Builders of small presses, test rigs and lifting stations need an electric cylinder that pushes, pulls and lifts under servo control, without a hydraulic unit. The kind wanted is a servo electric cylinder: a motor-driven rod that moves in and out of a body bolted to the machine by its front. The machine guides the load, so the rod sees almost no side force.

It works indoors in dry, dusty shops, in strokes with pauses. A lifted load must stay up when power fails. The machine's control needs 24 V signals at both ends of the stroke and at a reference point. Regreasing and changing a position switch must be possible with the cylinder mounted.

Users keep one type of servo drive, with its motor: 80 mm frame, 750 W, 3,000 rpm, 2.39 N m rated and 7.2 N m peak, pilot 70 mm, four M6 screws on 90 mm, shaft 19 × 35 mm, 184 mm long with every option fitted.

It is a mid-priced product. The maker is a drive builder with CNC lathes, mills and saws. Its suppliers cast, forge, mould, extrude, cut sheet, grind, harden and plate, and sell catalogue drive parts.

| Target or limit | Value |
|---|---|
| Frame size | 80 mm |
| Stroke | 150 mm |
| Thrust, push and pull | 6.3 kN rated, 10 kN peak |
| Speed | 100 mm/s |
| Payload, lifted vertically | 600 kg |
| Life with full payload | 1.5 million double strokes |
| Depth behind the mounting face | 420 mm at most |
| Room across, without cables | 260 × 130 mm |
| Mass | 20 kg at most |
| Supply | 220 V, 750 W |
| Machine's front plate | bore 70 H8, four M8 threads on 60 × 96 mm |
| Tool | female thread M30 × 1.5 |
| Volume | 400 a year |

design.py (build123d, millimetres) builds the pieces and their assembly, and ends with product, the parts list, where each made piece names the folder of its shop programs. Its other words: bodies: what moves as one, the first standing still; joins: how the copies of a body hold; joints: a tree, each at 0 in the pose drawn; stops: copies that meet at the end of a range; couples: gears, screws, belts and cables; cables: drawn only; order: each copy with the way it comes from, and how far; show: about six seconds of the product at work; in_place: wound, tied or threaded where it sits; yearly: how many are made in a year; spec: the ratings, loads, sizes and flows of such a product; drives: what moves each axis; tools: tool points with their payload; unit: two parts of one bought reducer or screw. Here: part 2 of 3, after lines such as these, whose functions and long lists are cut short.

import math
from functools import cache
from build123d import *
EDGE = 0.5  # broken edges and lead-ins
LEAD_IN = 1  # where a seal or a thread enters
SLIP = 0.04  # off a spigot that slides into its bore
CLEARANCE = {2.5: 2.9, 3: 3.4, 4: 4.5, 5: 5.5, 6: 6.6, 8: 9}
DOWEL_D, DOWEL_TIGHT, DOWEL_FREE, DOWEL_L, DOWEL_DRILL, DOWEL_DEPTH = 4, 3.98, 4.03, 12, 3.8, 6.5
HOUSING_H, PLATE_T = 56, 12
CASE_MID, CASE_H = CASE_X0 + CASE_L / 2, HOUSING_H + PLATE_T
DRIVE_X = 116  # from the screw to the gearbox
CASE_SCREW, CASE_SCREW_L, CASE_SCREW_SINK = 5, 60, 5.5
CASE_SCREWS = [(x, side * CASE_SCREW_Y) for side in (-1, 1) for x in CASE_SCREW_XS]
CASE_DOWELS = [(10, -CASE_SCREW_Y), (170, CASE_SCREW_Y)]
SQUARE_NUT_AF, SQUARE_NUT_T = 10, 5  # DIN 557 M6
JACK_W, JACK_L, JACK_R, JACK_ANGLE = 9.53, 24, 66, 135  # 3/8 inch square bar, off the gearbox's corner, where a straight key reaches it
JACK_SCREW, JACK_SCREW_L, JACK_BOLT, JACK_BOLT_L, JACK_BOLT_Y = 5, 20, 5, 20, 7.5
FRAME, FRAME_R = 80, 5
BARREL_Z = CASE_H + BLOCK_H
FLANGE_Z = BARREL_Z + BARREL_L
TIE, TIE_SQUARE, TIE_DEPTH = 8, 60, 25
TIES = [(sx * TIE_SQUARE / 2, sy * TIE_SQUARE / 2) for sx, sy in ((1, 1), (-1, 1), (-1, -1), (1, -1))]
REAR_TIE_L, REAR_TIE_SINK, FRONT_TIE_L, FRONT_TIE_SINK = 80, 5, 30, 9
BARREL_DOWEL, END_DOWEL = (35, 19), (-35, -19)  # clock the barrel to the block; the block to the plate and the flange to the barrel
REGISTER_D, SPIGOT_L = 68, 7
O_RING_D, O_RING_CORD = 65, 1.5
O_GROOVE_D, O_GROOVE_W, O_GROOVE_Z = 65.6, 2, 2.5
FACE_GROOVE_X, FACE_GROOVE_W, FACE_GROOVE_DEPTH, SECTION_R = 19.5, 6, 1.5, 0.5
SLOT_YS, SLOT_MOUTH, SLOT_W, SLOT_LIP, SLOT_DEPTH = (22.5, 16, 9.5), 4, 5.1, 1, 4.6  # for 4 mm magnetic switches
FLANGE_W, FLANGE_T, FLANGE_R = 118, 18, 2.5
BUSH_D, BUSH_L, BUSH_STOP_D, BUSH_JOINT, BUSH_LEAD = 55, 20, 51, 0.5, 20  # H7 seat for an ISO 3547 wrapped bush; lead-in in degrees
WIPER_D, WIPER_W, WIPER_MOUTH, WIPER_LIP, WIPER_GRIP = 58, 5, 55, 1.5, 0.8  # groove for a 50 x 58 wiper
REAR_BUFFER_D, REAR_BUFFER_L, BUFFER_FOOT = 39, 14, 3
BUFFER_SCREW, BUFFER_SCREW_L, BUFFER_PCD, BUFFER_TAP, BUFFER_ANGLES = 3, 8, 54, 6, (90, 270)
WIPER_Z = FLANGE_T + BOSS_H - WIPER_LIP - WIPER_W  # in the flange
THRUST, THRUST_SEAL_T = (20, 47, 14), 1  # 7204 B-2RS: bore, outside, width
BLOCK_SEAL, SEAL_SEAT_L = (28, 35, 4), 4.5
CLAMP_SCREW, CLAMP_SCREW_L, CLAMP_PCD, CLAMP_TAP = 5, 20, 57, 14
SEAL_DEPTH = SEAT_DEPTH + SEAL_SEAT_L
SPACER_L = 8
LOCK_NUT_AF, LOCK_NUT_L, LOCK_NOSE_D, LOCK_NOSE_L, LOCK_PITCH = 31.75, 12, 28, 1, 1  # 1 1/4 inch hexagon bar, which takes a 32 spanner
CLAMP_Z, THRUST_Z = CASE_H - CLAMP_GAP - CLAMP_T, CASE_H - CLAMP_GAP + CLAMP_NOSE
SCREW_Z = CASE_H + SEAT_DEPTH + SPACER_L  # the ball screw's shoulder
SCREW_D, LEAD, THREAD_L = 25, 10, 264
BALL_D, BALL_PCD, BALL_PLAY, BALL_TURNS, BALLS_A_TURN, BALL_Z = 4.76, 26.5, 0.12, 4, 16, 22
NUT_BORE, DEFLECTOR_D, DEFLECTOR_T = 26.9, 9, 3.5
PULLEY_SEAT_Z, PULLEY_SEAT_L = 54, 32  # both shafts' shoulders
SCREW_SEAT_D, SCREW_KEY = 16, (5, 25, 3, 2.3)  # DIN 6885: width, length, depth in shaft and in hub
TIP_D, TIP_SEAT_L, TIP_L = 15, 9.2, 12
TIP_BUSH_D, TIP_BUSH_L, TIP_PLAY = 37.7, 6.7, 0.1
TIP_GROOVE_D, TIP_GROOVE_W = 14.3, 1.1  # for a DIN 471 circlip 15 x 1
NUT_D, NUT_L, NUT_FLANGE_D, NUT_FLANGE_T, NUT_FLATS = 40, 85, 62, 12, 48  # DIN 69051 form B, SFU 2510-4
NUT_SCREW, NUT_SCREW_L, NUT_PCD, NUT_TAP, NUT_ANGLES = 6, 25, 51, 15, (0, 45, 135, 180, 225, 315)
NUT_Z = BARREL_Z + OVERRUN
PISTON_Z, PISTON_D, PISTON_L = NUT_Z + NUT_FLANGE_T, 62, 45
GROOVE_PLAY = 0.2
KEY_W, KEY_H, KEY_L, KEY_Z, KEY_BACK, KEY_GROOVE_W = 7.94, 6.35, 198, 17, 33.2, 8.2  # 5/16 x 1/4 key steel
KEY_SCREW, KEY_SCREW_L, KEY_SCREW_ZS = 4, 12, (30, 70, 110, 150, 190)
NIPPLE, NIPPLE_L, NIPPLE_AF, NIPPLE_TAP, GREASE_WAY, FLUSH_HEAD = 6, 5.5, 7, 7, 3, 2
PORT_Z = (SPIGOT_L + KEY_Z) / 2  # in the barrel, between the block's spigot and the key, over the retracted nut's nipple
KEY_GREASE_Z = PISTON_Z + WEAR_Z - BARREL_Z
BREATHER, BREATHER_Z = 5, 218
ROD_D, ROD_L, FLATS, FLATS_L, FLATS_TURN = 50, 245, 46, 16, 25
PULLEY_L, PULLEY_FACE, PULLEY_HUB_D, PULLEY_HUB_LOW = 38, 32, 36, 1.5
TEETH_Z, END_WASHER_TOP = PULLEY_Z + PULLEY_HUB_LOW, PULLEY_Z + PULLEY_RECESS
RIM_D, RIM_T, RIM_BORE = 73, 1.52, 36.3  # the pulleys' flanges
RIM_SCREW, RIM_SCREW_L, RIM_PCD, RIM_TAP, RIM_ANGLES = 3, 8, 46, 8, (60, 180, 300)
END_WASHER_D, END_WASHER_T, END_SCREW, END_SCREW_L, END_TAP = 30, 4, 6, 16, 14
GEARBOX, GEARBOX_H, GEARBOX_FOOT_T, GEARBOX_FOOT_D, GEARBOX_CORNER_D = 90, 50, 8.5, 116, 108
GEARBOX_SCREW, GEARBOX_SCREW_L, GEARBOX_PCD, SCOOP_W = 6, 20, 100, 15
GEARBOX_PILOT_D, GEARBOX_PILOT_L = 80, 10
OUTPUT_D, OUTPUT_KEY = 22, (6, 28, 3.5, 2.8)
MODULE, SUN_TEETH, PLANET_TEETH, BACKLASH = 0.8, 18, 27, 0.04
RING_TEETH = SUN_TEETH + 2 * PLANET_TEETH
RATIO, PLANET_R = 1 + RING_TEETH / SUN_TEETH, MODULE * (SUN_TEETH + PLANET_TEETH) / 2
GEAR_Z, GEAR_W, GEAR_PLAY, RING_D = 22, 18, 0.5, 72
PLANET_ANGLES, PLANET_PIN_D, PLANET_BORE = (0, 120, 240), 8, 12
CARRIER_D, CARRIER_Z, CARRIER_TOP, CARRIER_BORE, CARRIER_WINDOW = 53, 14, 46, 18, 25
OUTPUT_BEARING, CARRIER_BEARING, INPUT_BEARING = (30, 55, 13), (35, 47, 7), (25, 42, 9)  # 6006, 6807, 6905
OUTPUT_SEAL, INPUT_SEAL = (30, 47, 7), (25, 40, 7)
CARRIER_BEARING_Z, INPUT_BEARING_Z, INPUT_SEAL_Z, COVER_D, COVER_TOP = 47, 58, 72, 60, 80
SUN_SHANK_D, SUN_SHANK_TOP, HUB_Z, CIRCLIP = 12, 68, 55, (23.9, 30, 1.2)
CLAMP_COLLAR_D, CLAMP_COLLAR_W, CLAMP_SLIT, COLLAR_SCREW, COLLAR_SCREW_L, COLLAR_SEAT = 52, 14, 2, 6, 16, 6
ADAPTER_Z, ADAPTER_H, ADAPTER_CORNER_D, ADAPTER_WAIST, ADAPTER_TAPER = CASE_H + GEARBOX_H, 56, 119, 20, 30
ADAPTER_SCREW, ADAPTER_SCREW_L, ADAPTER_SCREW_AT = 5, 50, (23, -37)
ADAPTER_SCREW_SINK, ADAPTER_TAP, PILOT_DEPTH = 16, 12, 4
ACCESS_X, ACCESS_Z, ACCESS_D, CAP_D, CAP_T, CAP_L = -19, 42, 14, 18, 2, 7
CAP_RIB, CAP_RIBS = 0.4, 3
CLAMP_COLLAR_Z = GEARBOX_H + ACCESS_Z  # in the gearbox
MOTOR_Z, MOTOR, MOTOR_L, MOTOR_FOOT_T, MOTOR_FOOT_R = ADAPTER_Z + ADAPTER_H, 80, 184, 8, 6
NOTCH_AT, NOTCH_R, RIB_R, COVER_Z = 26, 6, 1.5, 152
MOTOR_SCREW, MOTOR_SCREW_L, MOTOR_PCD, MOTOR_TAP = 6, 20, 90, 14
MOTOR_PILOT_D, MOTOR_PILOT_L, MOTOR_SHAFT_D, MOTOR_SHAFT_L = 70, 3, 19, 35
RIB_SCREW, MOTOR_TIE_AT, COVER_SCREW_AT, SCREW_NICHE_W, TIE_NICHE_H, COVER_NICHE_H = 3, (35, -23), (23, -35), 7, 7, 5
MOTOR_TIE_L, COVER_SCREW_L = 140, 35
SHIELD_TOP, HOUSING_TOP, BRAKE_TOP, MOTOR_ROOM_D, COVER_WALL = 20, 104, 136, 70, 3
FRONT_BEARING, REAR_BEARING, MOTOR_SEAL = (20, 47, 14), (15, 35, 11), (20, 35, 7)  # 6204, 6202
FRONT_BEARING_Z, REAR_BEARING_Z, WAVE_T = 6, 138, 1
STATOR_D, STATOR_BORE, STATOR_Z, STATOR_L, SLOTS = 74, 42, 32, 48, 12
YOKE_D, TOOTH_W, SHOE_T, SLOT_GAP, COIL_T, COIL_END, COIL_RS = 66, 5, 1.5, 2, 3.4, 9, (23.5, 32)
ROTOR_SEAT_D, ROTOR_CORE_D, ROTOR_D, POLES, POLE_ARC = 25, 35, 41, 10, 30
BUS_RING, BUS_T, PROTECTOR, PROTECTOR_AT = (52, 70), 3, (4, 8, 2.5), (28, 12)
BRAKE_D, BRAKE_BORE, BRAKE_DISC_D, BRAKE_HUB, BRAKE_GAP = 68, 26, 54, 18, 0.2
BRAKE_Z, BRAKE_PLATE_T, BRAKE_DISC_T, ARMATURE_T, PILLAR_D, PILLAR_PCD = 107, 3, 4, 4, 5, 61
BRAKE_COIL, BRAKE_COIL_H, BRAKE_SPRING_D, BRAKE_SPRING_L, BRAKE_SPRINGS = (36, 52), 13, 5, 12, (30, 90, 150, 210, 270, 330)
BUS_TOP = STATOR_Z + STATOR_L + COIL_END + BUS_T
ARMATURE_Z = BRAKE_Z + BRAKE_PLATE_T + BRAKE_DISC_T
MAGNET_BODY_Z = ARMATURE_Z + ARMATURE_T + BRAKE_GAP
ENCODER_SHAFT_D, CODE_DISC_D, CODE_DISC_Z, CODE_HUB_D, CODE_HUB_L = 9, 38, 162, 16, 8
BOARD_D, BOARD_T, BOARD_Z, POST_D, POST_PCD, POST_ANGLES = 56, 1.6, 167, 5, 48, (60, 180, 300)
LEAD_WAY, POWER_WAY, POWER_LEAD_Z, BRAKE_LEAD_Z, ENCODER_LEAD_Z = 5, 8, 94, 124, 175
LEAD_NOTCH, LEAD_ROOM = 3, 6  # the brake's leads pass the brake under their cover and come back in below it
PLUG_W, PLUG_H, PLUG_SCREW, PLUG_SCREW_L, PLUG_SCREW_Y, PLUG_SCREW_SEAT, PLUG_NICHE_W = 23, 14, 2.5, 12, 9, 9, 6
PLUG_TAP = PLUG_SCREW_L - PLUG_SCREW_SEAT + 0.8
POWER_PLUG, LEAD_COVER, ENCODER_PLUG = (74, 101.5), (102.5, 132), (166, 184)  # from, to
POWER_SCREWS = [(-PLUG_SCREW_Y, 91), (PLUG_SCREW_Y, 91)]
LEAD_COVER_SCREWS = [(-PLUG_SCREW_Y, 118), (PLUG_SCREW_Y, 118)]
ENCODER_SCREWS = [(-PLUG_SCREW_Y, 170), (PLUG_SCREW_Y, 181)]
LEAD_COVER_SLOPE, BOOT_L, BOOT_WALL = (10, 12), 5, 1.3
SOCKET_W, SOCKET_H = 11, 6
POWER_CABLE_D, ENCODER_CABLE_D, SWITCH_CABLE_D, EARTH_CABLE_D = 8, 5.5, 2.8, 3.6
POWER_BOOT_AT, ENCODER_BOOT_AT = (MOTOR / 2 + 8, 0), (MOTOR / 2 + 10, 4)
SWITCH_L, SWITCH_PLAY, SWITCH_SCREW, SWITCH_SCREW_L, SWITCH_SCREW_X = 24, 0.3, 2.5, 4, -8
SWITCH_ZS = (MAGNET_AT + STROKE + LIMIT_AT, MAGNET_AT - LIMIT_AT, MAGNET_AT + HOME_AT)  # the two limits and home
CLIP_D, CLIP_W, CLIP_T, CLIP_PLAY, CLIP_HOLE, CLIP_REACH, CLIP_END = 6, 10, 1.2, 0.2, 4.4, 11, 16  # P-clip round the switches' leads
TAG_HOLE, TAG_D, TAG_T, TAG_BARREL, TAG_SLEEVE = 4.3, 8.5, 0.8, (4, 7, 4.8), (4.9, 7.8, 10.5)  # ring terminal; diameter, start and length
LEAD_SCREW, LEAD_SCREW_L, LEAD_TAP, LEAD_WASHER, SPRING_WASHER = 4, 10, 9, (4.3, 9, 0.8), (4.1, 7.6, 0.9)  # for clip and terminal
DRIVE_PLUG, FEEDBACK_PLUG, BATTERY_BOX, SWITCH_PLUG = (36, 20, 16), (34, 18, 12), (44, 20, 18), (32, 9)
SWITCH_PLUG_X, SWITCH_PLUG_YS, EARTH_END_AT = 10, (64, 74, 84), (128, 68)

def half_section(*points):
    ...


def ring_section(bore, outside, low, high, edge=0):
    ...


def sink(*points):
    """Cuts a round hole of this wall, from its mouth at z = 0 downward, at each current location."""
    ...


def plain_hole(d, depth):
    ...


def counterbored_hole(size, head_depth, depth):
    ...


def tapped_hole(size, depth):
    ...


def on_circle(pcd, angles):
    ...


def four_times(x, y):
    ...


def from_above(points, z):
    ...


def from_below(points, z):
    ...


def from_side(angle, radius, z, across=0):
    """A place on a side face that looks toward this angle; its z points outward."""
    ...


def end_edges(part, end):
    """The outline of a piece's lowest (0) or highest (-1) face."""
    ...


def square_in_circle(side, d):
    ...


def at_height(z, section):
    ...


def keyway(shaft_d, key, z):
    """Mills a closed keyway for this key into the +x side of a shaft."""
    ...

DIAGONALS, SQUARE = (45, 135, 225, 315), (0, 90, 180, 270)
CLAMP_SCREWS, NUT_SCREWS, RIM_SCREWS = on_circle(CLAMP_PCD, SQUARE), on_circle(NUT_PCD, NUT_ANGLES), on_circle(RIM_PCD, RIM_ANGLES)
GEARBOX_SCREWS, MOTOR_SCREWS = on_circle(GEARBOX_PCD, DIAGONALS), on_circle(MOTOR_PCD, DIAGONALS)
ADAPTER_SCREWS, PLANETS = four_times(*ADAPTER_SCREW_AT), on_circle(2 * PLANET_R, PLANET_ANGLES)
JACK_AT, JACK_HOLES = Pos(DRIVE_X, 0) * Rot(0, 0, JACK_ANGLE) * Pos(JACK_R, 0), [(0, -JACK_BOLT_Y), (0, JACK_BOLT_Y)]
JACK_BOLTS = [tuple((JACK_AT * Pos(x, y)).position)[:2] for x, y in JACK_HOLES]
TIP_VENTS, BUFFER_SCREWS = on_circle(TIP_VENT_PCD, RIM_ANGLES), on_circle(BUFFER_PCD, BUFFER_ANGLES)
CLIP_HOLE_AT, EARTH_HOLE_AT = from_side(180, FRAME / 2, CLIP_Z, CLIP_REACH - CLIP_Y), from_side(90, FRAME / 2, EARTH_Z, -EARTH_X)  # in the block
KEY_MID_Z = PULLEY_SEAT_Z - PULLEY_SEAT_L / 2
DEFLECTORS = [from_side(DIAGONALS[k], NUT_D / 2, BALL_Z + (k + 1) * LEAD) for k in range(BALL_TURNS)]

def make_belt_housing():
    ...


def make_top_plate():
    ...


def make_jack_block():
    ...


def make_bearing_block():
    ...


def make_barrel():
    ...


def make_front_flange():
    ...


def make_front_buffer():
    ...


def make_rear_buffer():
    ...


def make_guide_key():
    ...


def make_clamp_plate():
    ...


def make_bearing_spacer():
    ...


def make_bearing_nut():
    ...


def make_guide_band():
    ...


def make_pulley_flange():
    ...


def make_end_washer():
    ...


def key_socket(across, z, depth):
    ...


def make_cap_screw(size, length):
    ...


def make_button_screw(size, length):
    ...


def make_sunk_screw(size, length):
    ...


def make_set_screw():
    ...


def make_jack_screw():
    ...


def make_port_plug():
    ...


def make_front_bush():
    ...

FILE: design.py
def make_washer(size, arc=360):
    bore, outside, thickness = size
    with BuildPart() as washer:
        revolve(ring_section(bore, outside, 0, thickness), Axis.Z, arc)
    return washer.part


def make_square_nut():
    with BuildPart() as nut:
        with BuildSketch():
            RectangleRounded(SQUARE_NUT_AF, SQUARE_NUT_AF, EDGE)
            Circle(GEARBOX_SCREW / 2, mode=Mode.SUBTRACT)
        extrude(amount=SQUARE_NUT_T)
    return nut.part


def make_dowel():
    with BuildPart() as dowel:
        revolve(half_section((0, 0), (DOWEL_D, 0, 0.4), (DOWEL_D, DOWEL_L, 0.4), (0, DOWEL_L)), Axis.Z)
    return dowel.part


def make_parallel_key(key):
    width, length, *_ = key
    with BuildPart() as part:
        with BuildSketch():
            SlotOverall(length, width)
        extrude(amount=width)
        chamfer(end_edges(part, 0) + end_edges(part, -1), 0.3)
    return part.part


def make_o_ring():
    with BuildPart() as ring:
        Torus((O_GROOVE_D + REGISTER_D) / 4, O_RING_CORD / 2)
    return ring.part


def make_lip_seal(size):
    bore, outside, width = size
    shape = [(0.25, 0), (0.93, 0), (1.02, 0.1), (1.02, 1), (0.75, 1), (0.75, 0.3), (0.4, 0.3), (0.45, 0.9), (0.25, 0.95), (-0.05, 0.72), (0.22, 0.3)]  # shares of its height and width
    with BuildPart() as seal:  # the grease lies on its +z side
        revolve(half_section(*[(bore + a * (outside - bore), b * width) for a, b in shape]), Axis.Z)
    return seal.part


def make_wiper():
    top = WIPER_W + WIPER_LIP
    with BuildPart() as wiper:
        revolve(half_section((BUSH_STOP_D, 0), (WIPER_D, 0), (WIPER_D, WIPER_W), (WIPER_MOUTH - 1, WIPER_W), (BUSH_STOP_D, top), (ROD_D - WIPER_GRIP, top), (BUSH_STOP_D + EDGE, WIPER_W / 2)), Axis.Z)
    return wiper.part


def bearing_sizes(size):
    """Pitch circle, ball, and the diameters of the two rings' lands."""
    pitch, ball = (size[0] + size[1]) / 2, 0.29 * (size[1] - size[0])
    return pitch, ball, pitch - 0.6 * ball, pitch + 0.6 * ball


def make_inner_ring(size):
    pitch, ball, land, _ = bearing_sizes(size)
    with BuildPart() as ring:
        revolve(ring_section(size[0], land, 0, size[2], 0.3), Axis.Z)
        with Locations((0, 0, size[2] / 2)):
            Torus(pitch / 2, ball / 2 + SLIP / 2, mode=Mode.SUBTRACT)
    return ring.part


def make_outer_ring(size, seal_t=0):
    pitch, ball, inner_land, land = bearing_sizes(size)
    with BuildPart() as ring:  # with its balls and their cage, which rides on the inner ring
        revolve(ring_section(land, size[1], 0, size[2], 0.3), Axis.Z)
        with Locations((0, 0, size[2] / 2)):
            Torus(pitch / 2, 0.45 * ball, mode=Mode.SUBTRACT)
            with PolarLocations(pitch / 2, int(2.2 * pitch / ball)):
                Sphere(ball / 2)
        revolve(ring_section(inner_land + 2 * SLIP, pitch - 0.2 * ball, size[2] / 2 - 0.62 * ball, size[2] / 2 + 0.62 * ball), Axis.Z)
        for low in (EDGE, size[2] - EDGE - seal_t) if seal_t else ():  # the seals that keep its grease in
            revolve(ring_section(inner_land + 2 * SLIP, land, low, low + seal_t), Axis.Z)
    return ring.part


def make_grease_nipple():
    with BuildPart() as nipple:  # DIN 71412 A
        revolve(half_section((2.5, -NIPPLE_L), (NIPPLE, -NIPPLE_L, 0.6), (NIPPLE, 3), (4.9, 4.4), (4.9, 5.8), (6.5, 6.8), (6.5, 7.9), (3.2, 10.5), (0, 10.5), (0, 3), (2.5, 3)), Axis.Z)
        with BuildSketch():
            RegularPolygon(NIPPLE_AF / 2, 6, major_radius=False)
            Circle(2, mode=Mode.SUBTRACT)
        extrude(amount=3)
    return nipple.part


def make_nut_nipple():
    with BuildPart() as nipple:  # a funnel for a pointed nozzle; its low head passes under the guide key
        with BuildSketch():
            RegularPolygon(NIPPLE_AF / 2, 6, major_radius=False)
        extrude(amount=FLUSH_HEAD)
        revolve(half_section((2.5, -NIPPLE_L), (NIPPLE, -NIPPLE_L, 0.6), (NIPPLE, 0), (2.5, 0)), Axis.Z)
        with Locations((0, 0, FLUSH_HEAD)):
            sink((NIPPLE, 0), (2, -FLUSH_HEAD / 2))
    return nipple.part


def make_breather():
    with BuildPart() as breather:  # a sintered disc in a hexagon
        with BuildSketch():
            RegularPolygon(4, 6, major_radius=False)
        extrude(amount=3)
        revolve(half_section((2.5, -5), (BREATHER, -5, EDGE), (BREATHER, 3), (6.5, 3), (6.5, 4.5, EDGE), (0, 4.5), (0, 0), (2.5, 0)), Axis.Z)
    return breather.part


def make_access_cap():
    shank, pitch = ACCESS_D - 2 * CAP_RIB, CAP_L / (CAP_RIBS + 1)
    ribs = [corner for k in range(CAP_RIBS) for corner in ((shank, k * pitch - CAP_L), (ACCESS_D + 2 * CAP_RIB, (k + 1) * pitch - CAP_L))]
    with BuildPart() as cap:  # barbed ribs grip the hole
        revolve(half_section((0, 0), (ACCESS_D - 4, 0), (ACCESS_D - 4, -CAP_L), *ribs, (shank, -pitch), (shank, 0), (CAP_D, 0), (CAP_D, CAP_T), (0, CAP_T)), Axis.Z)
        fillet(end_edges(cap, -1), 0.75 * CAP_T)
    return cap.part


def make_switch():
    with BuildPart() as switch:  # its screw bears on the slot's floor at z = 0 and lifts it against the lips
        with BuildSketch(Plane.YZ):
            with Locations((0, SWITCH_PLAY)):
                RectangleRounded(SLOT_W - SWITCH_PLAY, SLOT_DEPTH - SLOT_LIP - SWITCH_PLAY, SECTION_R / 2, align=(Align.CENTER, Align.MIN))
                Rectangle(SLOT_MOUTH - SWITCH_PLAY, SLOT_DEPTH - SWITCH_PLAY, align=(Align.CENTER, Align.MIN))
        extrude(amount=SWITCH_L / 2, both=True)
        with Locations((SWITCH_SCREW_X, 0, SLOT_DEPTH)):
            plain_hole(SWITCH_SCREW, SLOT_DEPTH)
    return switch.part


def make_switch_screw():
    with BuildPart() as screw:
        revolve(half_section((0, -SWITCH_SCREW_L), (SWITCH_SCREW, -SWITCH_SCREW_L, 0.3), (SWITCH_SCREW, 0), (0, 0)), Axis.Z)
        key_socket(SWITCH_SCREW / 2, 0, 0.6 * SWITCH_SCREW)
    return screw.part


def make_cable_clip():
    r, bend, upper = (CLIP_D + CLIP_T) / 2, 1 + CLIP_T / 2, 1.5 * CLIP_T + CLIP_PLAY  # to the middle of the band
    fall = math.degrees(math.asin((r + CLIP_T / 2 - upper - bend) / (r + bend)))
    knee = (r + bend) * math.cos(math.radians(fall))
    with BuildPart() as clip:  # the leads run along y, the screw stands on +x
        with BuildLine(Plane.XZ) as path:
            Line((CLIP_END, CLIP_T / 2), (0, CLIP_T / 2))
            CenterArc((0, r + CLIP_T / 2), r, -90, -270 - fall)
            CenterArc((knee, upper + bend), bend, 180 - fall, 90 + fall)
            Line((knee, upper), (CLIP_END, upper))
        with BuildSketch(Plane.YZ.offset(CLIP_END)):
            with Locations((0, CLIP_T / 2)):
                Rectangle(CLIP_W, CLIP_T)
        sweep(path=path.line)
        with Locations((CLIP_REACH, 0, CLIP_D)):
            plain_hole(CLIP_HOLE, CLIP_D)
        fillet(clip.edges().filter_by(Axis.Z).group_by(Axis.X)[-1], 0.4 * CLIP_W)
    return clip.part


def terminal_tube(size, bore):
    d, start, length = size
    with BuildSketch(Plane.YZ.offset(start)) as section:
        with Locations((0, TAG_BARREL[0] / 2)):
            Circle(d / 2)
            Circle(bore / 2, mode=Mode.SUBTRACT)
    return Solid.extrude(section.sketch.face(), (length, 0, 0))


def make_earth_terminal():
    d, start, _ = TAG_BARREL
    with BuildPart() as terminal:  # the lead leaves along +x
        with BuildSketch():
            Circle(TAG_D / 2)
            Rectangle(start + EDGE, 0.85 * d, align=(Align.MIN, Align.CENTER))
            Circle(TAG_HOLE / 2, mode=Mode.SUBTRACT)
        extrude(amount=TAG_T)
        add(terminal_tube(TAG_BARREL, d - 2 * TAG_T))
    return terminal.part


def make_terminal_sleeve():
    with BuildPart() as sleeve:
        add(terminal_tube(TAG_SLEEVE, TAG_BARREL[0] + SLIP))
    return sleeve.part


# ======== Bought: ball screw, its ends machined to order
def ball_track(low, turns):
    """One turn of the right-hand track for each lead; it passes +x at this height."""
    path = Helix(LEAD, LEAD, BALL_PCD / 2, mode=Mode.PRIVATE)
    groove = Face(Wire.make_circle((BALL_D + BALL_PLAY) / 2, Plane(origin=(BALL_PCD / 2, 0, 0), z_dir=(0, 1, 0))))
    turn = Solid.sweep(groove, Wire(path.edges()), is_frenet=True)
    return [Pos(0, 0, low + k * LEAD) * turn for k in range(turns)]


def make_ball_screw():
    shoulder, end, lock = PULLEY_SEAT_Z - SCREW_Z, PULLEY_SEAT_Z - PULLEY_SEAT_L - SCREW_Z, THRUST_Z - SCREW_Z
    journal, groove, top = THRUST[0] - SLIP / 4, THREAD_L + TIP_SEAT_L, THREAD_L + TIP_L
    with BuildPart() as screw:
        revolve(half_section(
            (0, end), (SCREW_SEAT_D - SLIP / 2, end, EDGE), (SCREW_SEAT_D - SLIP / 2, shoulder), (THRUST[0], shoulder, EDGE / 2),
            (THRUST[0], lock - 1), (THRUST[0] - 1.5, lock - 1), (THRUST[0] - 1.5, lock + 1), (journal, lock + 1), (journal, 0),  # M20 x 1, run-out, h6
            (SCREW_D, 0), (SCREW_D, THREAD_L), (TIP_D - TIP_PLAY, THREAD_L), (TIP_D - TIP_PLAY, top, EDGE), (0, top)), Axis.Z)
        revolve(ring_section(TIP_GROOVE_D, SCREW_D, groove, groove + TIP_GROOVE_W), Axis.Z, mode=Mode.SUBTRACT)
        add(ball_track((NUT_Z + BALL_Z - SCREW_Z) % LEAD - LEAD, THREAD_L // LEAD + 2), mode=Mode.SUBTRACT)
        keyway(SCREW_SEAT_D, SCREW_KEY, KEY_MID_Z - SCREW_Z)
        with Locations(from_below([(0, 0)], end)):
            tapped_hole(END_SCREW, END_TAP)
    return screw.part


def make_ball_nut():
    with BuildPart() as nut:  # its flange's free face lies on z = 0
        revolve(half_section((NUT_BORE, 0), (NUT_FLANGE_D, 0, EDGE), (NUT_FLANGE_D, NUT_FLANGE_T, EDGE), (NUT_D - SLIP / 2, NUT_FLANGE_T), (NUT_D - SLIP / 2, NUT_L, LEAD_IN), (NUT_BORE, NUT_L)), Axis.Z)
        add(ball_track(BALL_Z % LEAD - LEAD, NUT_L // LEAD + 2), mode=Mode.SUBTRACT)
        Box(NUT_FLANGE_D, NUT_FLATS, NUT_L, align=(Align.CENTER, Align.CENTER, Align.MIN), mode=Mode.INTERSECT)
        with Locations(from_below(NUT_SCREWS, 0)):
            plain_hole(CLEARANCE[NUT_SCREW], NUT_FLANGE_T)
        with Locations(from_side(90, NUT_FLATS / 2, NUT_FLANGE_T / 2)):  # its M6 grease port
            sink((NIPPLE, 0), (NIPPLE, -NIPPLE_TAP), (GREASE_WAY, -NIPPLE_TAP), (GREASE_WAY, -NUT_FLATS / 2))
        with Locations(DEFLECTORS):
            plain_hole(DEFLECTOR_D, DEFLECTOR_T + EDGE)
    return nut.part


def make_ball_circuit():
    with BuildPart() as balls:  # one turn of the track
        with Locations([Rot(0, 0, 360 * k / BALLS_A_TURN) * Pos(BALL_PCD / 2, 0, LEAD * k / BALLS_A_TURN) for k in range(BALLS_A_TURN)]):
            Sphere(BALL_D / 2)
    return balls.part


def make_deflector():
    with BuildPart() as deflector:  # lifts the balls over the screw's land, back to the start of their turn
        revolve(ring_section(0, DEFLECTOR_D, -DEFLECTOR_T - EDGE, -2 * EDGE), Axis.Z)
    return deflector.part


# ======== Bought: planetary gearbox
def gear_section(teeth, tip=1, root=1.25, thinner=BACKLASH):
    """Involute teeth of 20 degrees, one of them on +x; tip and root in modules."""
    pitch, pressure = MODULE * teeth / 2, math.radians(20)
    base, low, high = pitch * math.cos(pressure), pitch - root * MODULE, pitch + tip * MODULE

    def flank(radius, k, side):
        roll = math.acos(min(base / radius, 1))
        half = (math.pi * MODULE - thinner) / (4 * pitch) + math.tan(pressure) - pressure - math.tan(roll) + roll
        return radius * math.cos(2 * math.pi * k / teeth + side * half), radius * math.sin(2 * math.pi * k / teeth + side * half)

    start = max(base, low + 0.01)
    with BuildSketch() as section:
        with BuildLine():
            for k in range(teeth):
                for side in (-1, 1):
                    ThreePointArc(*[flank(r, k, side) for r in (start, pitch, high)])
                Line(flank(high, k, -1), flank(high, k, 1))
                Polyline(flank(start, k, 1), *([flank(low, k, 1), flank(low, k + 1, -1)] if base > low else []), flank(start, k + 1, -1))
        make_face()
    return section.sketch


def make_gearbox_housing():
    seal_top = OUTPUT_SEAL[2] - GEARBOX_PILOT_L
    with BuildPart() as housing:
        extrude(square_in_circle(GEARBOX, GEARBOX_CORNER_D), amount=GEARBOX_H)
        with BuildSketch():  # scoops for the screw heads
            with PolarLocations(GEARBOX_PCD / 2 + SCOOP_W / 2, len(DIAGONALS), DIAGONALS[0]):
                SlotCenterToCenter(SCOOP_W, SCOOP_W)
        extrude(amount=GEARBOX_H, mode=Mode.SUBTRACT)
        extrude(square_in_circle(GEARBOX, GEARBOX_FOOT_D), amount=GEARBOX_FOOT_T)
        revolve(half_section((0, -GEARBOX_PILOT_L), (GEARBOX_PILOT_D, -GEARBOX_PILOT_L, EDGE), (GEARBOX_PILOT_D, 0), (0, 0)), Axis.Z)
        revolve(half_section((0, -GEARBOX_PILOT_L), (OUTPUT_SEAL[1], -GEARBOX_PILOT_L), (OUTPUT_SEAL[1], seal_top), (OUTPUT_SEAL[1] - 2, seal_top), (OUTPUT_SEAL[1] - 2, -1), (OUTPUT_SEAL[1] + 2, -1), (OUTPUT_SEAL[1] + 2, 0),
                             (OUTPUT_BEARING[1], 0), (OUTPUT_BEARING[1], GEAR_Z - 1), (RING_D, GEAR_Z - 1), (RING_D, GEARBOX_H), (0, GEARBOX_H)), Axis.Z, mode=Mode.SUBTRACT)
        with Locations(from_above(GEARBOX_SCREWS, GEARBOX_FOOT_T)):
            plain_hole(CLEARANCE[GEARBOX_SCREW], GEARBOX_FOOT_T)
        with Locations(from_above(ADAPTER_SCREWS, GEARBOX_H)):
            tapped_hole(ADAPTER_SCREW, ADAPTER_TAP)
    return housing.part


def make_ring_gear():
    with BuildPart() as ring:
        revolve(ring_section(0, RING_D, GEAR_Z - 1, GEAR_Z + GEAR_W + 1), Axis.Z)
        extrude(gear_section(RING_TEETH, tip=1.25, root=0.9, thinner=-BACKLASH), amount=GEARBOX_H, dir=(0, 0, 1), mode=Mode.SUBTRACT)
    return ring.part


def make_gearbox_cover():
    low, seat, web, seat_top = GEAR_Z + GEAR_W + 1, CARRIER_BEARING[1], CARRIER_BEARING_Z + CARRIER_BEARING[2], INPUT_BEARING_Z + INPUT_BEARING[2]
    with BuildPart() as cover:
        revolve(half_section(
            (CARRIER_D + 2, low), (RING_D, low), (RING_D, GEARBOX_H), (COVER_D - SLIP, GEARBOX_H), (COVER_D - SLIP, COVER_TOP, LEAD_IN),
            (INPUT_SEAL[1], COVER_TOP), (INPUT_SEAL[1], seat_top), (INPUT_BEARING[1], seat_top), (INPUT_BEARING[1], INPUT_BEARING_Z), (seat - 3, INPUT_BEARING_Z), (seat - 3, web), (seat, web),
            (seat, CARRIER_BEARING_Z), (CARRIER_D + 2, CARRIER_BEARING_Z)), Axis.Z)
    return cover.part


def make_carrier():
    shoulder, end = PULLEY_SEAT_Z - CASE_H, PULLEY_SEAT_Z - PULLEY_SEAT_L - CASE_H
    journal, hub, top = OUTPUT_BEARING[0], CARRIER_BEARING[0], CARRIER_BEARING_Z + CARRIER_BEARING[2]
    with BuildPart() as carrier:  # in one piece with the output shaft
        revolve(half_section(
            (0, end), (OUTPUT_D - SLIP / 2, end, EDGE), (OUTPUT_D - SLIP / 2, shoulder), (journal, shoulder, EDGE), (journal, OUTPUT_BEARING[2]), (journal + 6, OUTPUT_BEARING[2]), (journal + 6, CARRIER_Z),
            (CARRIER_D, CARRIER_Z), (CARRIER_D, CARRIER_TOP), (hub + 3, CARRIER_TOP), (hub + 3, CARRIER_BEARING_Z), (hub, CARRIER_BEARING_Z), (hub, top, EDGE),
            (CARRIER_BORE, top), (CARRIER_BORE, GEAR_Z - 2), (0, GEAR_Z - 2)), Axis.Z)
        with BuildSketch(Plane.XY.offset(GEAR_Z - GEAR_PLAY)):
            with PolarLocations(PLANET_R + CARRIER_WINDOW / 2, len(PLANETS)):
                SlotCenterToCenter(CARRIER_WINDOW, CARRIER_WINDOW)
        extrude(amount=GEAR_W + 2 * GEAR_PLAY, mode=Mode.SUBTRACT)
        with Locations(from_above(PLANETS, CARRIER_TOP)):
            plain_hole(PLANET_PIN_D, CARRIER_TOP - CARRIER_Z - 1)
        keyway(OUTPUT_D, OUTPUT_KEY, KEY_MID_Z - CASE_H)
        with Locations(from_below([(0, 0)], end)):
            tapped_hole(END_SCREW, END_TAP)
    return carrier.part


def make_planet_pin():
    with BuildPart() as pin:
        revolve(half_section((0, CARRIER_Z + 1), (PLANET_PIN_D, CARRIER_Z + 1, EDGE), (PLANET_PIN_D, CARRIER_TOP, EDGE), (0, CARRIER_TOP)), Axis.Z)
    return pin.part


def make_needle_cage():
    needle = (PLANET_BORE - PLANET_PIN_D) / 2
    with BuildPart() as cage:
        revolve(ring_section(PLANET_PIN_D + SLIP, PLANET_BORE, GEAR_Z - GEAR_PLAY + SLIP, GEAR_Z + GEAR_W + GEAR_PLAY - SLIP), Axis.Z)
        with BuildSketch(Plane.XY.offset(GEAR_Z + needle)):
            Circle(PLANET_BORE)
            with PolarLocations((PLANET_PIN_D + needle) / 2, 12):
                Circle(needle / 2 - SLIP, mode=Mode.SUBTRACT)
        extrude(amount=GEAR_W - 2 * needle, mode=Mode.SUBTRACT)
    return cage.part


def make_planet_gear():
    with BuildPart() as gear:
        extrude(at_height(GEAR_Z, gear_section(PLANET_TEETH)), amount=GEAR_W, dir=(0, 0, 1))
        Hole(PLANET_BORE / 2)
    return gear.part


def make_sun_gear():
    with BuildPart() as gear:
        extrude(at_height(GEAR_Z - 1, gear_section(SUN_TEETH)), amount=GEAR_W + 2, dir=(0, 0, 1))
        revolve(half_section((0, GEAR_Z), (SUN_SHANK_D, GEAR_Z), (SUN_SHANK_D, SUN_SHANK_TOP, EDGE), (0, SUN_SHANK_TOP)), Axis.Z)
    return gear.part


def make_input_hub():
    floor, d = GEARBOX_H + ADAPTER_H - MOTOR_SHAFT_L - 1, INPUT_BEARING[0]
    low, top = CLAMP_COLLAR_Z - CLAMP_COLLAR_W / 2, CLAMP_COLLAR_Z + CLAMP_COLLAR_W / 2
    with BuildPart() as hub:  # its slit collar clamps the motor's shaft
        revolve(half_section((SUN_SHANK_D, HUB_Z), (d, HUB_Z), (d, low), (CLAMP_COLLAR_D, low, EDGE), (CLAMP_COLLAR_D, top, EDGE), (MOTOR_SHAFT_D, top, EDGE),
                             (MOTOR_SHAFT_D, floor), (0, floor), (0, SUN_SHANK_TOP), (SUN_SHANK_D, SUN_SHANK_TOP)), Axis.Z)
        revolve(ring_section(CIRCLIP[0], CIRCLIP[1], INPUT_BEARING_Z - CIRCLIP[2], INPUT_BEARING_Z), Axis.Z, mode=Mode.SUBTRACT)
        with Locations((0, 0, low)):
            Box(CLAMP_COLLAR_D, CLAMP_SLIT, CLAMP_COLLAR_W, align=(Align.MAX, Align.CENTER, Align.MIN), mode=Mode.SUBTRACT)
            Box(CLAMP_COLLAR_D, CLAMP_COLLAR_D, CLAMP_SLIT, align=(Align.MAX, Align.CENTER, Align.MAX), mode=Mode.SUBTRACT)
        with Locations(from_side(-90, CLAMP_COLLAR_D / 2, CLAMP_COLLAR_Z, ACCESS_X)):
            counterbored_hole(COLLAR_SCREW, CLAMP_COLLAR_D / 2 - COLLAR_SEAT, CLAMP_COLLAR_D / 2)
            plain_hole(COLLAR_SCREW, CLAMP_COLLAR_D)
    return hub.part


def make_input_circlip():
    groove, outside, thickness = CIRCLIP
    with BuildPart() as circlip:
        revolve(ring_section(groove, outside, INPUT_BEARING_Z - thickness, INPUT_BEARING_Z), Axis.Z, 330)
    return circlip.part


# ======== Bought: servo motor
def motor_section():
    """The frame: a square whose corners are rebated for the mounting screws."""
    with BuildSketch() as section:
        Rectangle(MOTOR, MOTOR)
        with GridLocations(2 * NOTCH_AT + MOTOR / 2, 2 * NOTCH_AT + MOTOR / 2, 2, 2):
            RectangleRounded(MOTOR / 2, MOTOR / 2, NOTCH_R, mode=Mode.SUBTRACT)
        fillet([v for v in section.vertices() if max(abs(v.X), abs(v.Y)) > MOTOR / 2 - EDGE], RIB_R)
    return section.sketch


def plug_holes(screws, lead_z, way=LEAD_WAY):
    """The way for a lead through the motor's +x wall, and the threads for what covers it."""
    with Locations(from_side(0, MOTOR / 2, lead_z)):
        plain_hole(way, MOTOR / 4)
    with Locations([from_side(0, MOTOR / 2, z, y) for y, z in screws]):
        plain_hole(PLUG_SCREW, PLUG_TAP)


def make_front_shield():
    seal_top = MOTOR_SEAL[2] - MOTOR_PILOT_L
    with BuildPart() as shield:
        extrude(motor_section(), amount=SHIELD_TOP)
        with BuildSketch():
            RectangleRounded(MOTOR, MOTOR, MOTOR_FOOT_R)
        extrude(amount=MOTOR_FOOT_T)
        revolve(half_section((0, -MOTOR_PILOT_L), (MOTOR_PILOT_D - SLIP / 2, -MOTOR_PILOT_L, EDGE), (MOTOR_PILOT_D - SLIP / 2, 0), (0, 0)), Axis.Z)
        revolve(half_section((0, -MOTOR_PILOT_L), (MOTOR_SEAL[1], -MOTOR_PILOT_L), (MOTOR_SEAL[1], seal_top + 1), (FRONT_BEARING[1] - 6, seal_top + 1), (FRONT_BEARING[1] - 6, FRONT_BEARING_Z),
                             (FRONT_BEARING[1], FRONT_BEARING_Z), (FRONT_BEARING[1], SHIELD_TOP), (0, SHIELD_TOP)), Axis.Z, mode=Mode.SUBTRACT)
        with Locations(from_above(MOTOR_SCREWS, MOTOR_FOOT_T)):
            plain_hole(CLEARANCE[MOTOR_SCREW], MOTOR_FOOT_T)
        with Locations(from_above(four_times(*MOTOR_TIE_AT), SHIELD_TOP)):
            tapped_hole(RIB_SCREW, SHIELD_TOP / 2)
    return shield.part


def make_stator_housing():
    with BuildPart() as housing:
        extrude(at_height(SHIELD_TOP, motor_section()), amount=HOUSING_TOP - SHIELD_TOP)
        Hole(STATOR_D / 2)
        with Locations(from_above(four_times(*MOTOR_TIE_AT), HOUSING_TOP)):
            plain_hole(CLEARANCE[RIB_SCREW], HOUSING_TOP)
        plug_holes(POWER_SCREWS, POWER_LEAD_Z, POWER_WAY)
    return housing.part


def make_rear_shield():
    seat_top = REAR_BEARING_Z + REAR_BEARING[2] + WAVE_T
    with BuildPart() as shield:
        extrude(at_height(HOUSING_TOP, motor_section()), amount=COVER_Z - HOUSING_TOP)
        with Locations(from_above(on_circle(POST_PCD, POST_ANGLES), COVER_Z)):  # posts for the encoder's board
            Cylinder(POST_D / 2, BOARD_Z - COVER_Z, align=(Align.CENTER, Align.CENTER, Align.MIN))
        revolve(half_section((0, HOUSING_TOP), (MOTOR_ROOM_D, HOUSING_TOP), (MOTOR_ROOM_D, BRAKE_TOP), (REAR_BEARING[1], BRAKE_TOP), (REAR_BEARING[1], seat_top),
                             (ENCODER_SHAFT_D + 1, seat_top), (ENCODER_SHAFT_D + 1, COVER_Z), (0, COVER_Z)), Axis.Z, mode=Mode.SUBTRACT)
        with Locations(from_above(four_times(*MOTOR_TIE_AT), COVER_Z)):
            plain_hole(CLEARANCE[RIB_SCREW], COVER_Z)
        with Locations(from_above(four_times(*COVER_SCREW_AT), COVER_Z)):
            tapped_hole(RIB_SCREW, SHIELD_TOP / 2)
        plug_holes(LEAD_COVER_SCREWS, BRAKE_LEAD_Z)
        with Locations((MOTOR / 2, 0, HOUSING_TOP)):
            Box(MOTOR / 4, LEAD_WAY, LEAD_NOTCH, align=(Align.MAX, Align.CENTER, Align.MIN), mode=Mode.SUBTRACT)
    return shield.part


def make_encoder_cover():
    with BuildPart() as cover:
        extrude(at_height(COVER_Z, motor_section()), amount=MOTOR_L - COVER_Z)
        fillet(end_edges(cover, -1), LEAD_IN)
        with Locations(from_below([(0, 0)], COVER_Z)):
            plain_hole(MOTOR_ROOM_D, MOTOR_L - COVER_Z - COVER_WALL)
        for (x, y), low, height in ((MOTOR_TIE_AT, COVER_Z, TIE_NICHE_H), (COVER_SCREW_AT, MOTOR_L - COVER_NICHE_H, COVER_NICHE_H)):  # niches for the screw heads
            with BuildSketch(Plane.XY.offset(low)):
                with Locations([(u + math.copysign(SCREW_NICHE_W, u), v + math.copysign(SCREW_NICHE_W, v)) for u, v in four_times(x, y)]):
                    RectangleRounded(3 * SCREW_NICHE_W, 3 * SCREW_NICHE_W, SCREW_NICHE_W / 2)
            extrude(amount=height, mode=Mode.SUBTRACT)
        with Locations(from_above(four_times(*COVER_SCREW_AT), MOTOR_L)):
            plain_hole(CLEARANCE[RIB_SCREW], MOTOR_L)
        plug_holes(ENCODER_SCREWS, ENCODER_LEAD_Z)
    return cover.part


def make_stator():
    with BuildPart() as stator:
        with BuildSketch(Plane.XY.offset(STATOR_Z)):
            Circle(STATOR_D / 2)
            Circle(YOKE_D / 2, mode=Mode.SUBTRACT)
            Circle(STATOR_BORE / 2 + SHOE_T)
            with PolarLocations(STATOR_BORE / 2, SLOTS, 180 / SLOTS):
                Rectangle(4 * SHOE_T, SLOT_GAP, mode=Mode.SUBTRACT)
            with PolarLocations((STATOR_BORE + YOKE_D) / 4, SLOTS):
                Rectangle((YOKE_D - STATOR_BORE) / 2 + 2, TOOTH_W)
            Circle(STATOR_BORE / 2, mode=Mode.SUBTRACT)
        extrude(amount=STATOR_L)
    return stator.part


def make_stator_coil():
    with BuildPart() as coil:  # wound round the tooth on +x
        with BuildSketch(Plane.YZ.offset(COIL_RS[0])):
            with Locations((0, STATOR_Z + STATOR_L / 2)):
                RectangleRounded(TOOTH_W + 2 * COIL_T, STATOR_L + 2 * COIL_END, COIL_T + 1)
                Rectangle(TOOTH_W, STATOR_L, mode=Mode.SUBTRACT)
        extrude(amount=COIL_RS[1] - COIL_RS[0])
    return coil.part


def make_bus_ring():
    with BuildPart() as ring:  # joins the coils in star
        revolve(ring_section(*BUS_RING, BUS_TOP - BUS_T, BUS_TOP), Axis.Z)
    return ring.part


def make_thermal_protector():
    with BuildPart() as protector:  # on the bus ring, over a coil's end
        with Locations((*PROTECTOR_AT, BUS_TOP)):
            Box(*PROTECTOR, align=(Align.CENTER, Align.CENTER, Align.MIN))
    return protector.part

def make_motor_shaft():
    front, rear_top, hub = FRONT_BEARING_Z + FRONT_BEARING[2], REAR_BEARING_Z + REAR_BEARING[2], BRAKE_Z - 2
    with BuildPart() as shaft:
        revolve(half_section(
            (0, -MOTOR_SHAFT_L), (MOTOR_SHAFT_D - SLIP / 4, -MOTOR_SHAFT_L, EDGE), (MOTOR_SHAFT_D - SLIP / 4, -MOTOR_PILOT_L), (FRONT_BEARING[0], -MOTOR_PILOT_L), (FRONT_BEARING[0], front),
            (ROTOR_SEAT_D, front), (ROTOR_SEAT_D, hub), (BRAKE_HUB, hub), (BRAKE_HUB, REAR_BEARING_Z), (REAR_BEARING[0], REAR_BEARING_Z), (REAR_BEARING[0], rear_top),
            (ENCODER_SHAFT_D, rear_top), (ENCODER_SHAFT_D, CODE_DISC_Z), (0, CODE_DISC_Z)), Axis.Z)
        with BuildSketch(Plane.XY.offset(hub)):  # the square that drives the brake disc
            RectangleRounded(BRAKE_HUB + 2, BRAKE_HUB + 2, 5)
        extrude(amount=ARMATURE_Z + 1 - hub)
    return shaft.part


def make_rotor():
    with BuildPart() as rotor:  # laminated core and its magnets
        revolve(ring_section(ROTOR_SEAT_D, ROTOR_CORE_D, STATOR_Z, STATOR_Z + STATOR_L), Axis.Z)
        for k in range(POLES):
            revolve(Rot(0, 0, 360 * k / POLES) * ring_section(ROTOR_CORE_D - 1, ROTOR_D, STATOR_Z, STATOR_Z + STATOR_L), Axis.Z, POLE_ARC)
    return rotor.part


def make_wave_washer():
    low = REAR_BEARING_Z + REAR_BEARING[2]
    with BuildPart() as washer:
        revolve(ring_section(REAR_BEARING[1] - 6, REAR_BEARING[1] - EDGE, low, low + WAVE_T), Axis.Z)
    return washer.part


def make_brake_body():
    with BuildPart() as body:
        revolve(ring_section(BRAKE_BORE, BRAKE_D, MAGNET_BODY_Z, BRAKE_TOP), Axis.Z)
        revolve(ring_section(*BRAKE_COIL, MAGNET_BODY_Z, MAGNET_BODY_Z + BRAKE_COIL_H), Axis.Z, mode=Mode.SUBTRACT)
        with Locations(from_below(on_circle(PILLAR_PCD, BRAKE_SPRINGS), MAGNET_BODY_Z)):
            plain_hole(BRAKE_SPRING_D + GROOVE_PLAY, BRAKE_SPRING_L - BRAKE_GAP)
        with Locations(from_side(0, BRAKE_D / 2, BRAKE_LEAD_Z)):
            plain_hole(LEAD_WAY, (BRAKE_D - BRAKE_COIL[1]) / 2 + 1)
    return body.part


def make_brake_coil():
    with BuildPart() as coil:
        revolve(ring_section(*BRAKE_COIL, MAGNET_BODY_Z + EDGE, MAGNET_BODY_Z + BRAKE_COIL_H), Axis.Z)
    return coil.part


def make_brake_spring():
    with BuildPart() as spring:  # 15 long when free, 37 N as fitted
        revolve(ring_section(BRAKE_SPRING_D - 1.6, BRAKE_SPRING_D, 0, BRAKE_SPRING_L), Axis.Z)
    return spring.part


def make_brake_armature():
    with BuildPart() as armature:
        revolve(ring_section(BRAKE_BORE, BRAKE_D, ARMATURE_Z, ARMATURE_Z + ARMATURE_T), Axis.Z)
        with Locations(from_above(on_circle(PILLAR_PCD, POST_ANGLES), ARMATURE_Z + ARMATURE_T)):
            plain_hole(PILLAR_D + GROOVE_PLAY, ARMATURE_T)
    return armature.part


def make_brake_plate():
    with BuildPart() as plate:  # on three pillars, which take the armature's torque
        revolve(ring_section(BRAKE_BORE, BRAKE_D, BRAKE_Z, BRAKE_Z + BRAKE_PLATE_T), Axis.Z)
        with Locations(from_above(on_circle(PILLAR_PCD, POST_ANGLES), BRAKE_Z)):
            Cylinder(PILLAR_D / 2, MAGNET_BODY_Z - BRAKE_Z, align=(Align.CENTER, Align.CENTER, Align.MIN))
    return plate.part


def make_brake_disc():
    with BuildPart() as disc:
        with BuildSketch(Plane.XY.offset(BRAKE_Z + BRAKE_PLATE_T)):
            Circle(BRAKE_DISC_D / 2)
            RectangleRounded(BRAKE_HUB + 2, BRAKE_HUB + 2, 5, mode=Mode.SUBTRACT)
        extrude(amount=BRAKE_DISC_T)
    return disc.part


def make_code_disc():
    with BuildPart() as disc:
        revolve(half_section((ENCODER_SHAFT_D, CODE_DISC_Z - CODE_HUB_L), (CODE_HUB_D, CODE_DISC_Z - CODE_HUB_L), (CODE_HUB_D, CODE_DISC_Z), (CODE_DISC_D, CODE_DISC_Z),
                             (CODE_DISC_D, CODE_DISC_Z + 1), (0, CODE_DISC_Z + 1), (0, CODE_DISC_Z), (ENCODER_SHAFT_D, CODE_DISC_Z)), Axis.Z)
    return disc.part


def make_encoder_board():
    with BuildPart() as board:
        revolve(ring_section(0, BOARD_D, BOARD_Z, BOARD_Z + BOARD_T), Axis.Z)
    return board.part


def make_encoder_parts():
    top = BOARD_Z + BOARD_T
    parts = [((-15, 0, BOARD_Z - 2.5), (7, 7, 2.5)),  # optical sensor over the code track
             ((-4, 0, top), (10, 10, 1.4)),  # position processor
             ((8, 13, top), (5, 4, 1.5)),  # RS-485 line driver
             ((8, -13, top), (6, 4, 1.6)),  # 3.3 V regulator
             ((-8, -16, top), (5, 4, 1.5)),  # turn counter, kept by the backup cell
             ((-8, 16, top), (5, 3, 1)),  # crystal
             ((21, 0, top), (6, 14, 9))]  # header
    with BuildPart() as chips:
        for place, size in parts:
            with Locations(place):
                Box(*size, align=(Align.CENTER, Align.CENTER, Align.MIN))
    return chips.part


def socket_section(z, play=0):
    """A socket's insert on the motor's +x face; one cut corner keys it."""
    with BuildSketch(Plane.YZ.offset(MOTOR / 2)) as section:
        with Locations((0, z)):
            Rectangle(SOCKET_W + play, SOCKET_W + play)
        chamfer(section.vertices().group_by(Axis.X)[0].sort_by(Axis.Y)[0], 2)
    return section.sketch


def make_motor_socket(z):
    with BuildPart() as socket:
        extrude(socket_section(z), amount=SOCKET_H)
    return socket.part


def plug_body(span, screws, slope=None):
    """A housing on the motor's +x face, with a niche for each screw that opens toward the nearer end."""
    low, high = span
    with BuildPart() as body:
        with Locations((MOTOR / 2, 0, low)):
            Box(PLUG_H, PLUG_W, high - low, align=(Align.MIN, Align.CENTER, Align.MIN))
        if slope:
            chamfer(body.edges().filter_by(Axis.Y).group_by(Axis.X)[-1].sort_by(Axis.Z)[-1], *slope, reference=body.faces().sort_by(Axis.Z)[-1])
        fillet([e for e in body.edges() if e.center().X > MOTOR / 2 + EDGE], LEAD_IN)
        with BuildSketch(Plane.YZ.offset(MOTOR / 2 + PLUG_SCREW_SEAT)):
            with Locations([(y + math.copysign(PLUG_W / 2, y), z + math.copysign(PLUG_W / 2, 2 * z - low - high)) for y, z in screws]):
                RectangleRounded(PLUG_W + PLUG_NICHE_W, PLUG_W + PLUG_NICHE_W, PLUG_NICHE_W / 2)
        extrude(amount=PLUG_H, mode=Mode.SUBTRACT)
        with Locations([from_side(0, MOTOR / 2 + PLUG_SCREW_SEAT, z, y) for y, z in screws]):
            plain_hole(CLEARANCE[PLUG_SCREW], PLUG_SCREW_SEAT)
    return body.part


def motor_plug(span, screws, socket_z, boot_at, cable_d):
    with BuildPart() as plug:
        add(plug_body(span, screws))
        extrude(socket_section(socket_z, GROOVE_PLAY), amount=SOCKET_H, mode=Mode.SUBTRACT)
        with Locations((*boot_at, span[0] + LEAD_IN)):  # the boot that grips the cable
            Cylinder(cable_d / 2 + BOOT_WALL, BOOT_L + LEAD_IN, align=(Align.CENTER, Align.CENTER, Align.MAX))
    return plug.part


def make_power_plug():
    return motor_plug(POWER_PLUG, POWER_SCREWS, POWER_LEAD_Z, POWER_BOOT_AT, POWER_CABLE_D)


def make_encoder_plug():
    return motor_plug(ENCODER_PLUG, ENCODER_SCREWS, ENCODER_LEAD_Z, ENCODER_BOOT_AT, ENCODER_CABLE_D)


def make_lead_cover():
    with BuildPart() as cover:  # over the brake's leads
        add(plug_body(LEAD_COVER, LEAD_COVER_SCREWS, LEAD_COVER_SLOPE))
        with Locations((MOTOR / 2, 0, HOUSING_TOP)):
            Box(LEAD_ROOM, SOCKET_W, BRAKE_LEAD_Z + LEAD_WAY / 2 - HOUSING_TOP, align=(Align.MIN, Align.CENTER, Align.MIN), mode=Mode.SUBTRACT)
    return cover.part


# ======== Bought: what the cables end in, on the floor behind the case
def make_drive_plug(size):
    length, width, height = size
    with BuildPart() as plug:
        Box(2 * length / 3, width, height, align=(Align.MAX, Align.CENTER, Align.MIN))
        fillet(plug.edges().filter_by(Axis.X), 2)
        with BuildSketch(Plane.YZ.offset(-length)) as nose:  # two cut corners key it
            with Locations((0, height / 2)):
                Rectangle(width - 4, height - 4)
            chamfer(nose.vertices().group_by(Axis.Y)[-1], 2)
        extrude(amount=length / 3)
        with BuildSketch(Plane.YZ.offset(-length)):
            with Locations((0, height / 2 - EDGE)):
                with GridLocations(width / 6, height / 4, 4, 2):
                    Circle(1)
        extrude(amount=length / 4, mode=Mode.SUBTRACT)
    return plug.part


def make_battery_box():
    with BuildPart() as box:
        Box(*BATTERY_BOX, align=(Align.MAX, Align.CENTER, Align.MIN))
        fillet(box.edges(), 2)
    return box.part


def make_switch_plug():
    length, d = SWITCH_PLUG
    with BuildPart() as plug:  # M8, three pins, along z
        revolve(half_section((0, 0), (d / 2, 0), (d, length / 4), (d, 3 * length / 4), (8, 3 * length / 4), (8, length, EDGE), (6, length), (6, length - 5), (0, length - 5)), Axis.Z)
    return plug.part


# ======== Assembly
def along_floor(x, y):
    return Pos(x, y, SWITCH_PLUG[1] / 2) * Rot(0, 90, 0)


if __name__ == "__main__":
    gearbox, motor, piston_at = Pos(DRIVE_X, 0, CASE_H), Pos(DRIVE_X, 0, MOTOR_Z), Pos(0, 0, PISTON_Z)
    shafts, upside_down = [Pos(0, 0, 0), Pos(DRIVE_X, 0, 0)], Rot(180, 0, 0)
    dowel, o_ring, switch, switch_plug = make_dowel(), make_o_ring(), make_switch(), make_switch_plug()
    thrust_inner, thrust_outer, band, set_screw = make_inner_ring(THRUST), make_outer_ring(THRUST, THRUST_SEAL_T), make_guide_band(), make_set_screw()
    pulley_flange, end_washer, square_nut = make_pulley_flange(), make_end_washer(), make_square_nut()
    planet, planet_pin, needles, coil, brake_spring = make_planet_gear(), make_planet_pin(), make_needle_cage(), make_stator_coil(), make_brake_spring()
    case_screw, rear_tie, front_tie = make_cap_screw(CASE_SCREW, CASE_SCREW_L), make_cap_screw(TIE, REAR_TIE_L), make_cap_screw(TIE, FRONT_TIE_L)
    clamp_screw, nut_screw, end_screw = make_cap_screw(CLAMP_SCREW, CLAMP_SCREW_L), make_cap_screw(NUT_SCREW, NUT_SCREW_L), make_cap_screw(END_SCREW, END_SCREW_L)
    adapter_screw, motor_screw, plug_screw = make_cap_screw(ADAPTER_SCREW, ADAPTER_SCREW_L), make_cap_screw(MOTOR_SCREW, MOTOR_SCREW_L), make_cap_screw(PLUG_SCREW, PLUG_SCREW_L)
    motor_tie, cover_screw, gearbox_screw = make_cap_screw(RIB_SCREW, MOTOR_TIE_L), make_cap_screw(RIB_SCREW, COVER_SCREW_L), make_cap_screw(GEARBOX_SCREW, GEARBOX_SCREW_L)
    button_screw, key_screw = make_button_screw(RIM_SCREW, RIM_SCREW_L), make_sunk_screw(KEY_SCREW, KEY_SCREW_L)
    rim_screws = from_above(RIM_SCREWS, TEETH_Z + PULLEY_FACE + RIM_T) + from_below(RIM_SCREWS, TEETH_Z - RIM_T)
    balls, deflector, switch_screw = make_ball_circuit(), make_deflector(), make_switch_screw()
    switches = [from_side(180, FRAME / 2 - SLOT_DEPTH, z, -y) for y, z in zip(SLOT_YS, SWITCH_ZS)]
    lead_screw, lead_washer, terminal, sleeve = make_button_screw(LEAD_SCREW, LEAD_SCREW_L), make_washer(LEAD_WASHER), make_earth_terminal(), make_terminal_sleeve()
    clip_at, earth_at = [Pos(0, 0, CASE_H) * at * Rot(0, 0, -90) for at in (CLIP_HOLE_AT, EARTH_HOLE_AT)]
    terminals = [earth_at * Pos(0, 0, LEAD_WASHER[2]), Pos(*EARTH_END_AT, (TAG_SLEEVE[0] - TAG_BARREL[0]) / 2) * Rot(0, 0, 180)]
    o_ring_z, clip_legs = O_GROOVE_Z + O_GROOVE_W / 2, 2 * CLIP_T + CLIP_PLAY
    assembly = Compound(children=[
        # belt case
        make_belt_housing(),  # Belt housing-1
        Pos(0, 0, HOUSING_H) * make_top_plate(),  # Top plate-1
        *[at * case_screw for at in from_below(CASE_SCREWS, CASE_SCREW_SINK)],  # Case screw
        *[at * dowel for at in from_above(CASE_DOWELS, HOUSING_H - DOWEL_L / 2)],  # Dowel
        *[Pos(*at, z - DOWEL_L / 2) * dowel for at, z in ((END_DOWEL, CASE_H), (BARREL_DOWEL, BARREL_Z), (END_DOWEL, FLANGE_Z))],  # Dowel
        Pos(0, 0, CASE_H) * JACK_AT * make_jack_block(),  # Jack block-1
        *[at * make_cap_screw(JACK_BOLT, JACK_BOLT_L) for at in from_above(JACK_BOLTS, CASE_H + JACK_W)],  # Jack block screw
        gearbox * from_side(JACK_ANGLE, GEARBOX_FOOT_D / 2 + JACK_SCREW_L, JACK_W / 2) * make_jack_screw(),  # Jack screw-1
        # bearing block
        Pos(0, 0, CASE_H) * make_bearing_block(),  # Bearing block-1
        *[at * rear_tie for at in from_below(TIES, HOUSING_H + REAR_TIE_SINK)],  # Rear tie screw
        *[Pos(0, 0, THRUST_Z + k * THRUST[2]) * thrust_outer for k in (0, 1)],  # Thrust bearing outer
        *[Pos(0, 0, THRUST_Z + k * THRUST[2]) * thrust_inner for k in (0, 1)],  # Thrust bearing inner
        Pos(0, 0, CASE_H + SEAL_DEPTH - BLOCK_SEAL[2]) * make_lip_seal(BLOCK_SEAL),  # Dust seal-1
        Pos(0, 0, CLAMP_Z) * make_clamp_plate(),  # Clamp plate-1
        *[at * clamp_screw for at in from_below(CLAMP_SCREWS, CLAMP_Z)],  # Clamp screw
        Pos(0, 0, BARREL_Z - REAR_BUFFER_L) * make_rear_buffer(),  # Rear buffer-1
        *[at * make_button_screw(BUFFER_SCREW, BUFFER_SCREW_L) for at in from_above(BUFFER_SCREWS, BARREL_Z - REAR_BUFFER_L + BUFFER_FOOT)],  # Buffer screw
        # barrel and front flange
        Pos(0, 0, BARREL_Z) * make_barrel(),  # Barrel-1
        *[Pos(0, 0, z) * o_ring for z in (BARREL_Z + o_ring_z, FLANGE_Z - o_ring_z)],  # O-ring
        Pos(0, KEY_BACK, BARREL_Z + KEY_Z) * make_guide_key(),  # Guide key-1
        *[from_side(90, FRAME / 2, BARREL_Z + KEY_Z + z) * key_screw for z in KEY_SCREW_ZS],  # Key screw
        from_side(90, FRAME / 2, BARREL_Z + KEY_GREASE_Z) * make_grease_nipple(),  # Grease nipple-1
        from_side(90, FRAME / 2, BARREL_Z + PORT_Z) * make_port_plug(),  # Port plug-1
        from_side(180, FRAME / 2, BARREL_Z + BREATHER_Z) * make_breather(),  # Breather-1
        *[at * switch for at in switches],  # Magnetic switch
        *[at * Pos(SWITCH_SCREW_X, 0, SWITCH_SCREW_L) * switch_screw for at in switches],  # Switch screw
        Pos(0, 0, FLANGE_Z) * make_front_flange(),  # Front flange-1
        *[at * front_tie for at in from_above(TIES, FLANGE_Z + FLANGE_T - FRONT_TIE_SINK)],  # Front tie screw
        Pos(0, 0, FLANGE_Z - SPIGOT_L) * make_front_bush(),  # Front bush-1
        Pos(0, 0, FLANGE_Z - SPIGOT_L) * upside_down * make_front_buffer(),  # Front buffer-1
        Pos(0, 0, FLANGE_Z + WIPER_Z) * make_wiper(),  # Wiper-1
        # ball screw
        Pos(0, 0, SCREW_Z) * make_ball_screw(),  # Ball screw-1
        Pos(0, 0, SCREW_Z - SPACER_L) * make_bearing_spacer(),  # Bearing spacer-1
        Pos(0, 0, THRUST_Z - LOCK_NUT_L) * make_bearing_nut(),  # Bearing nut-1
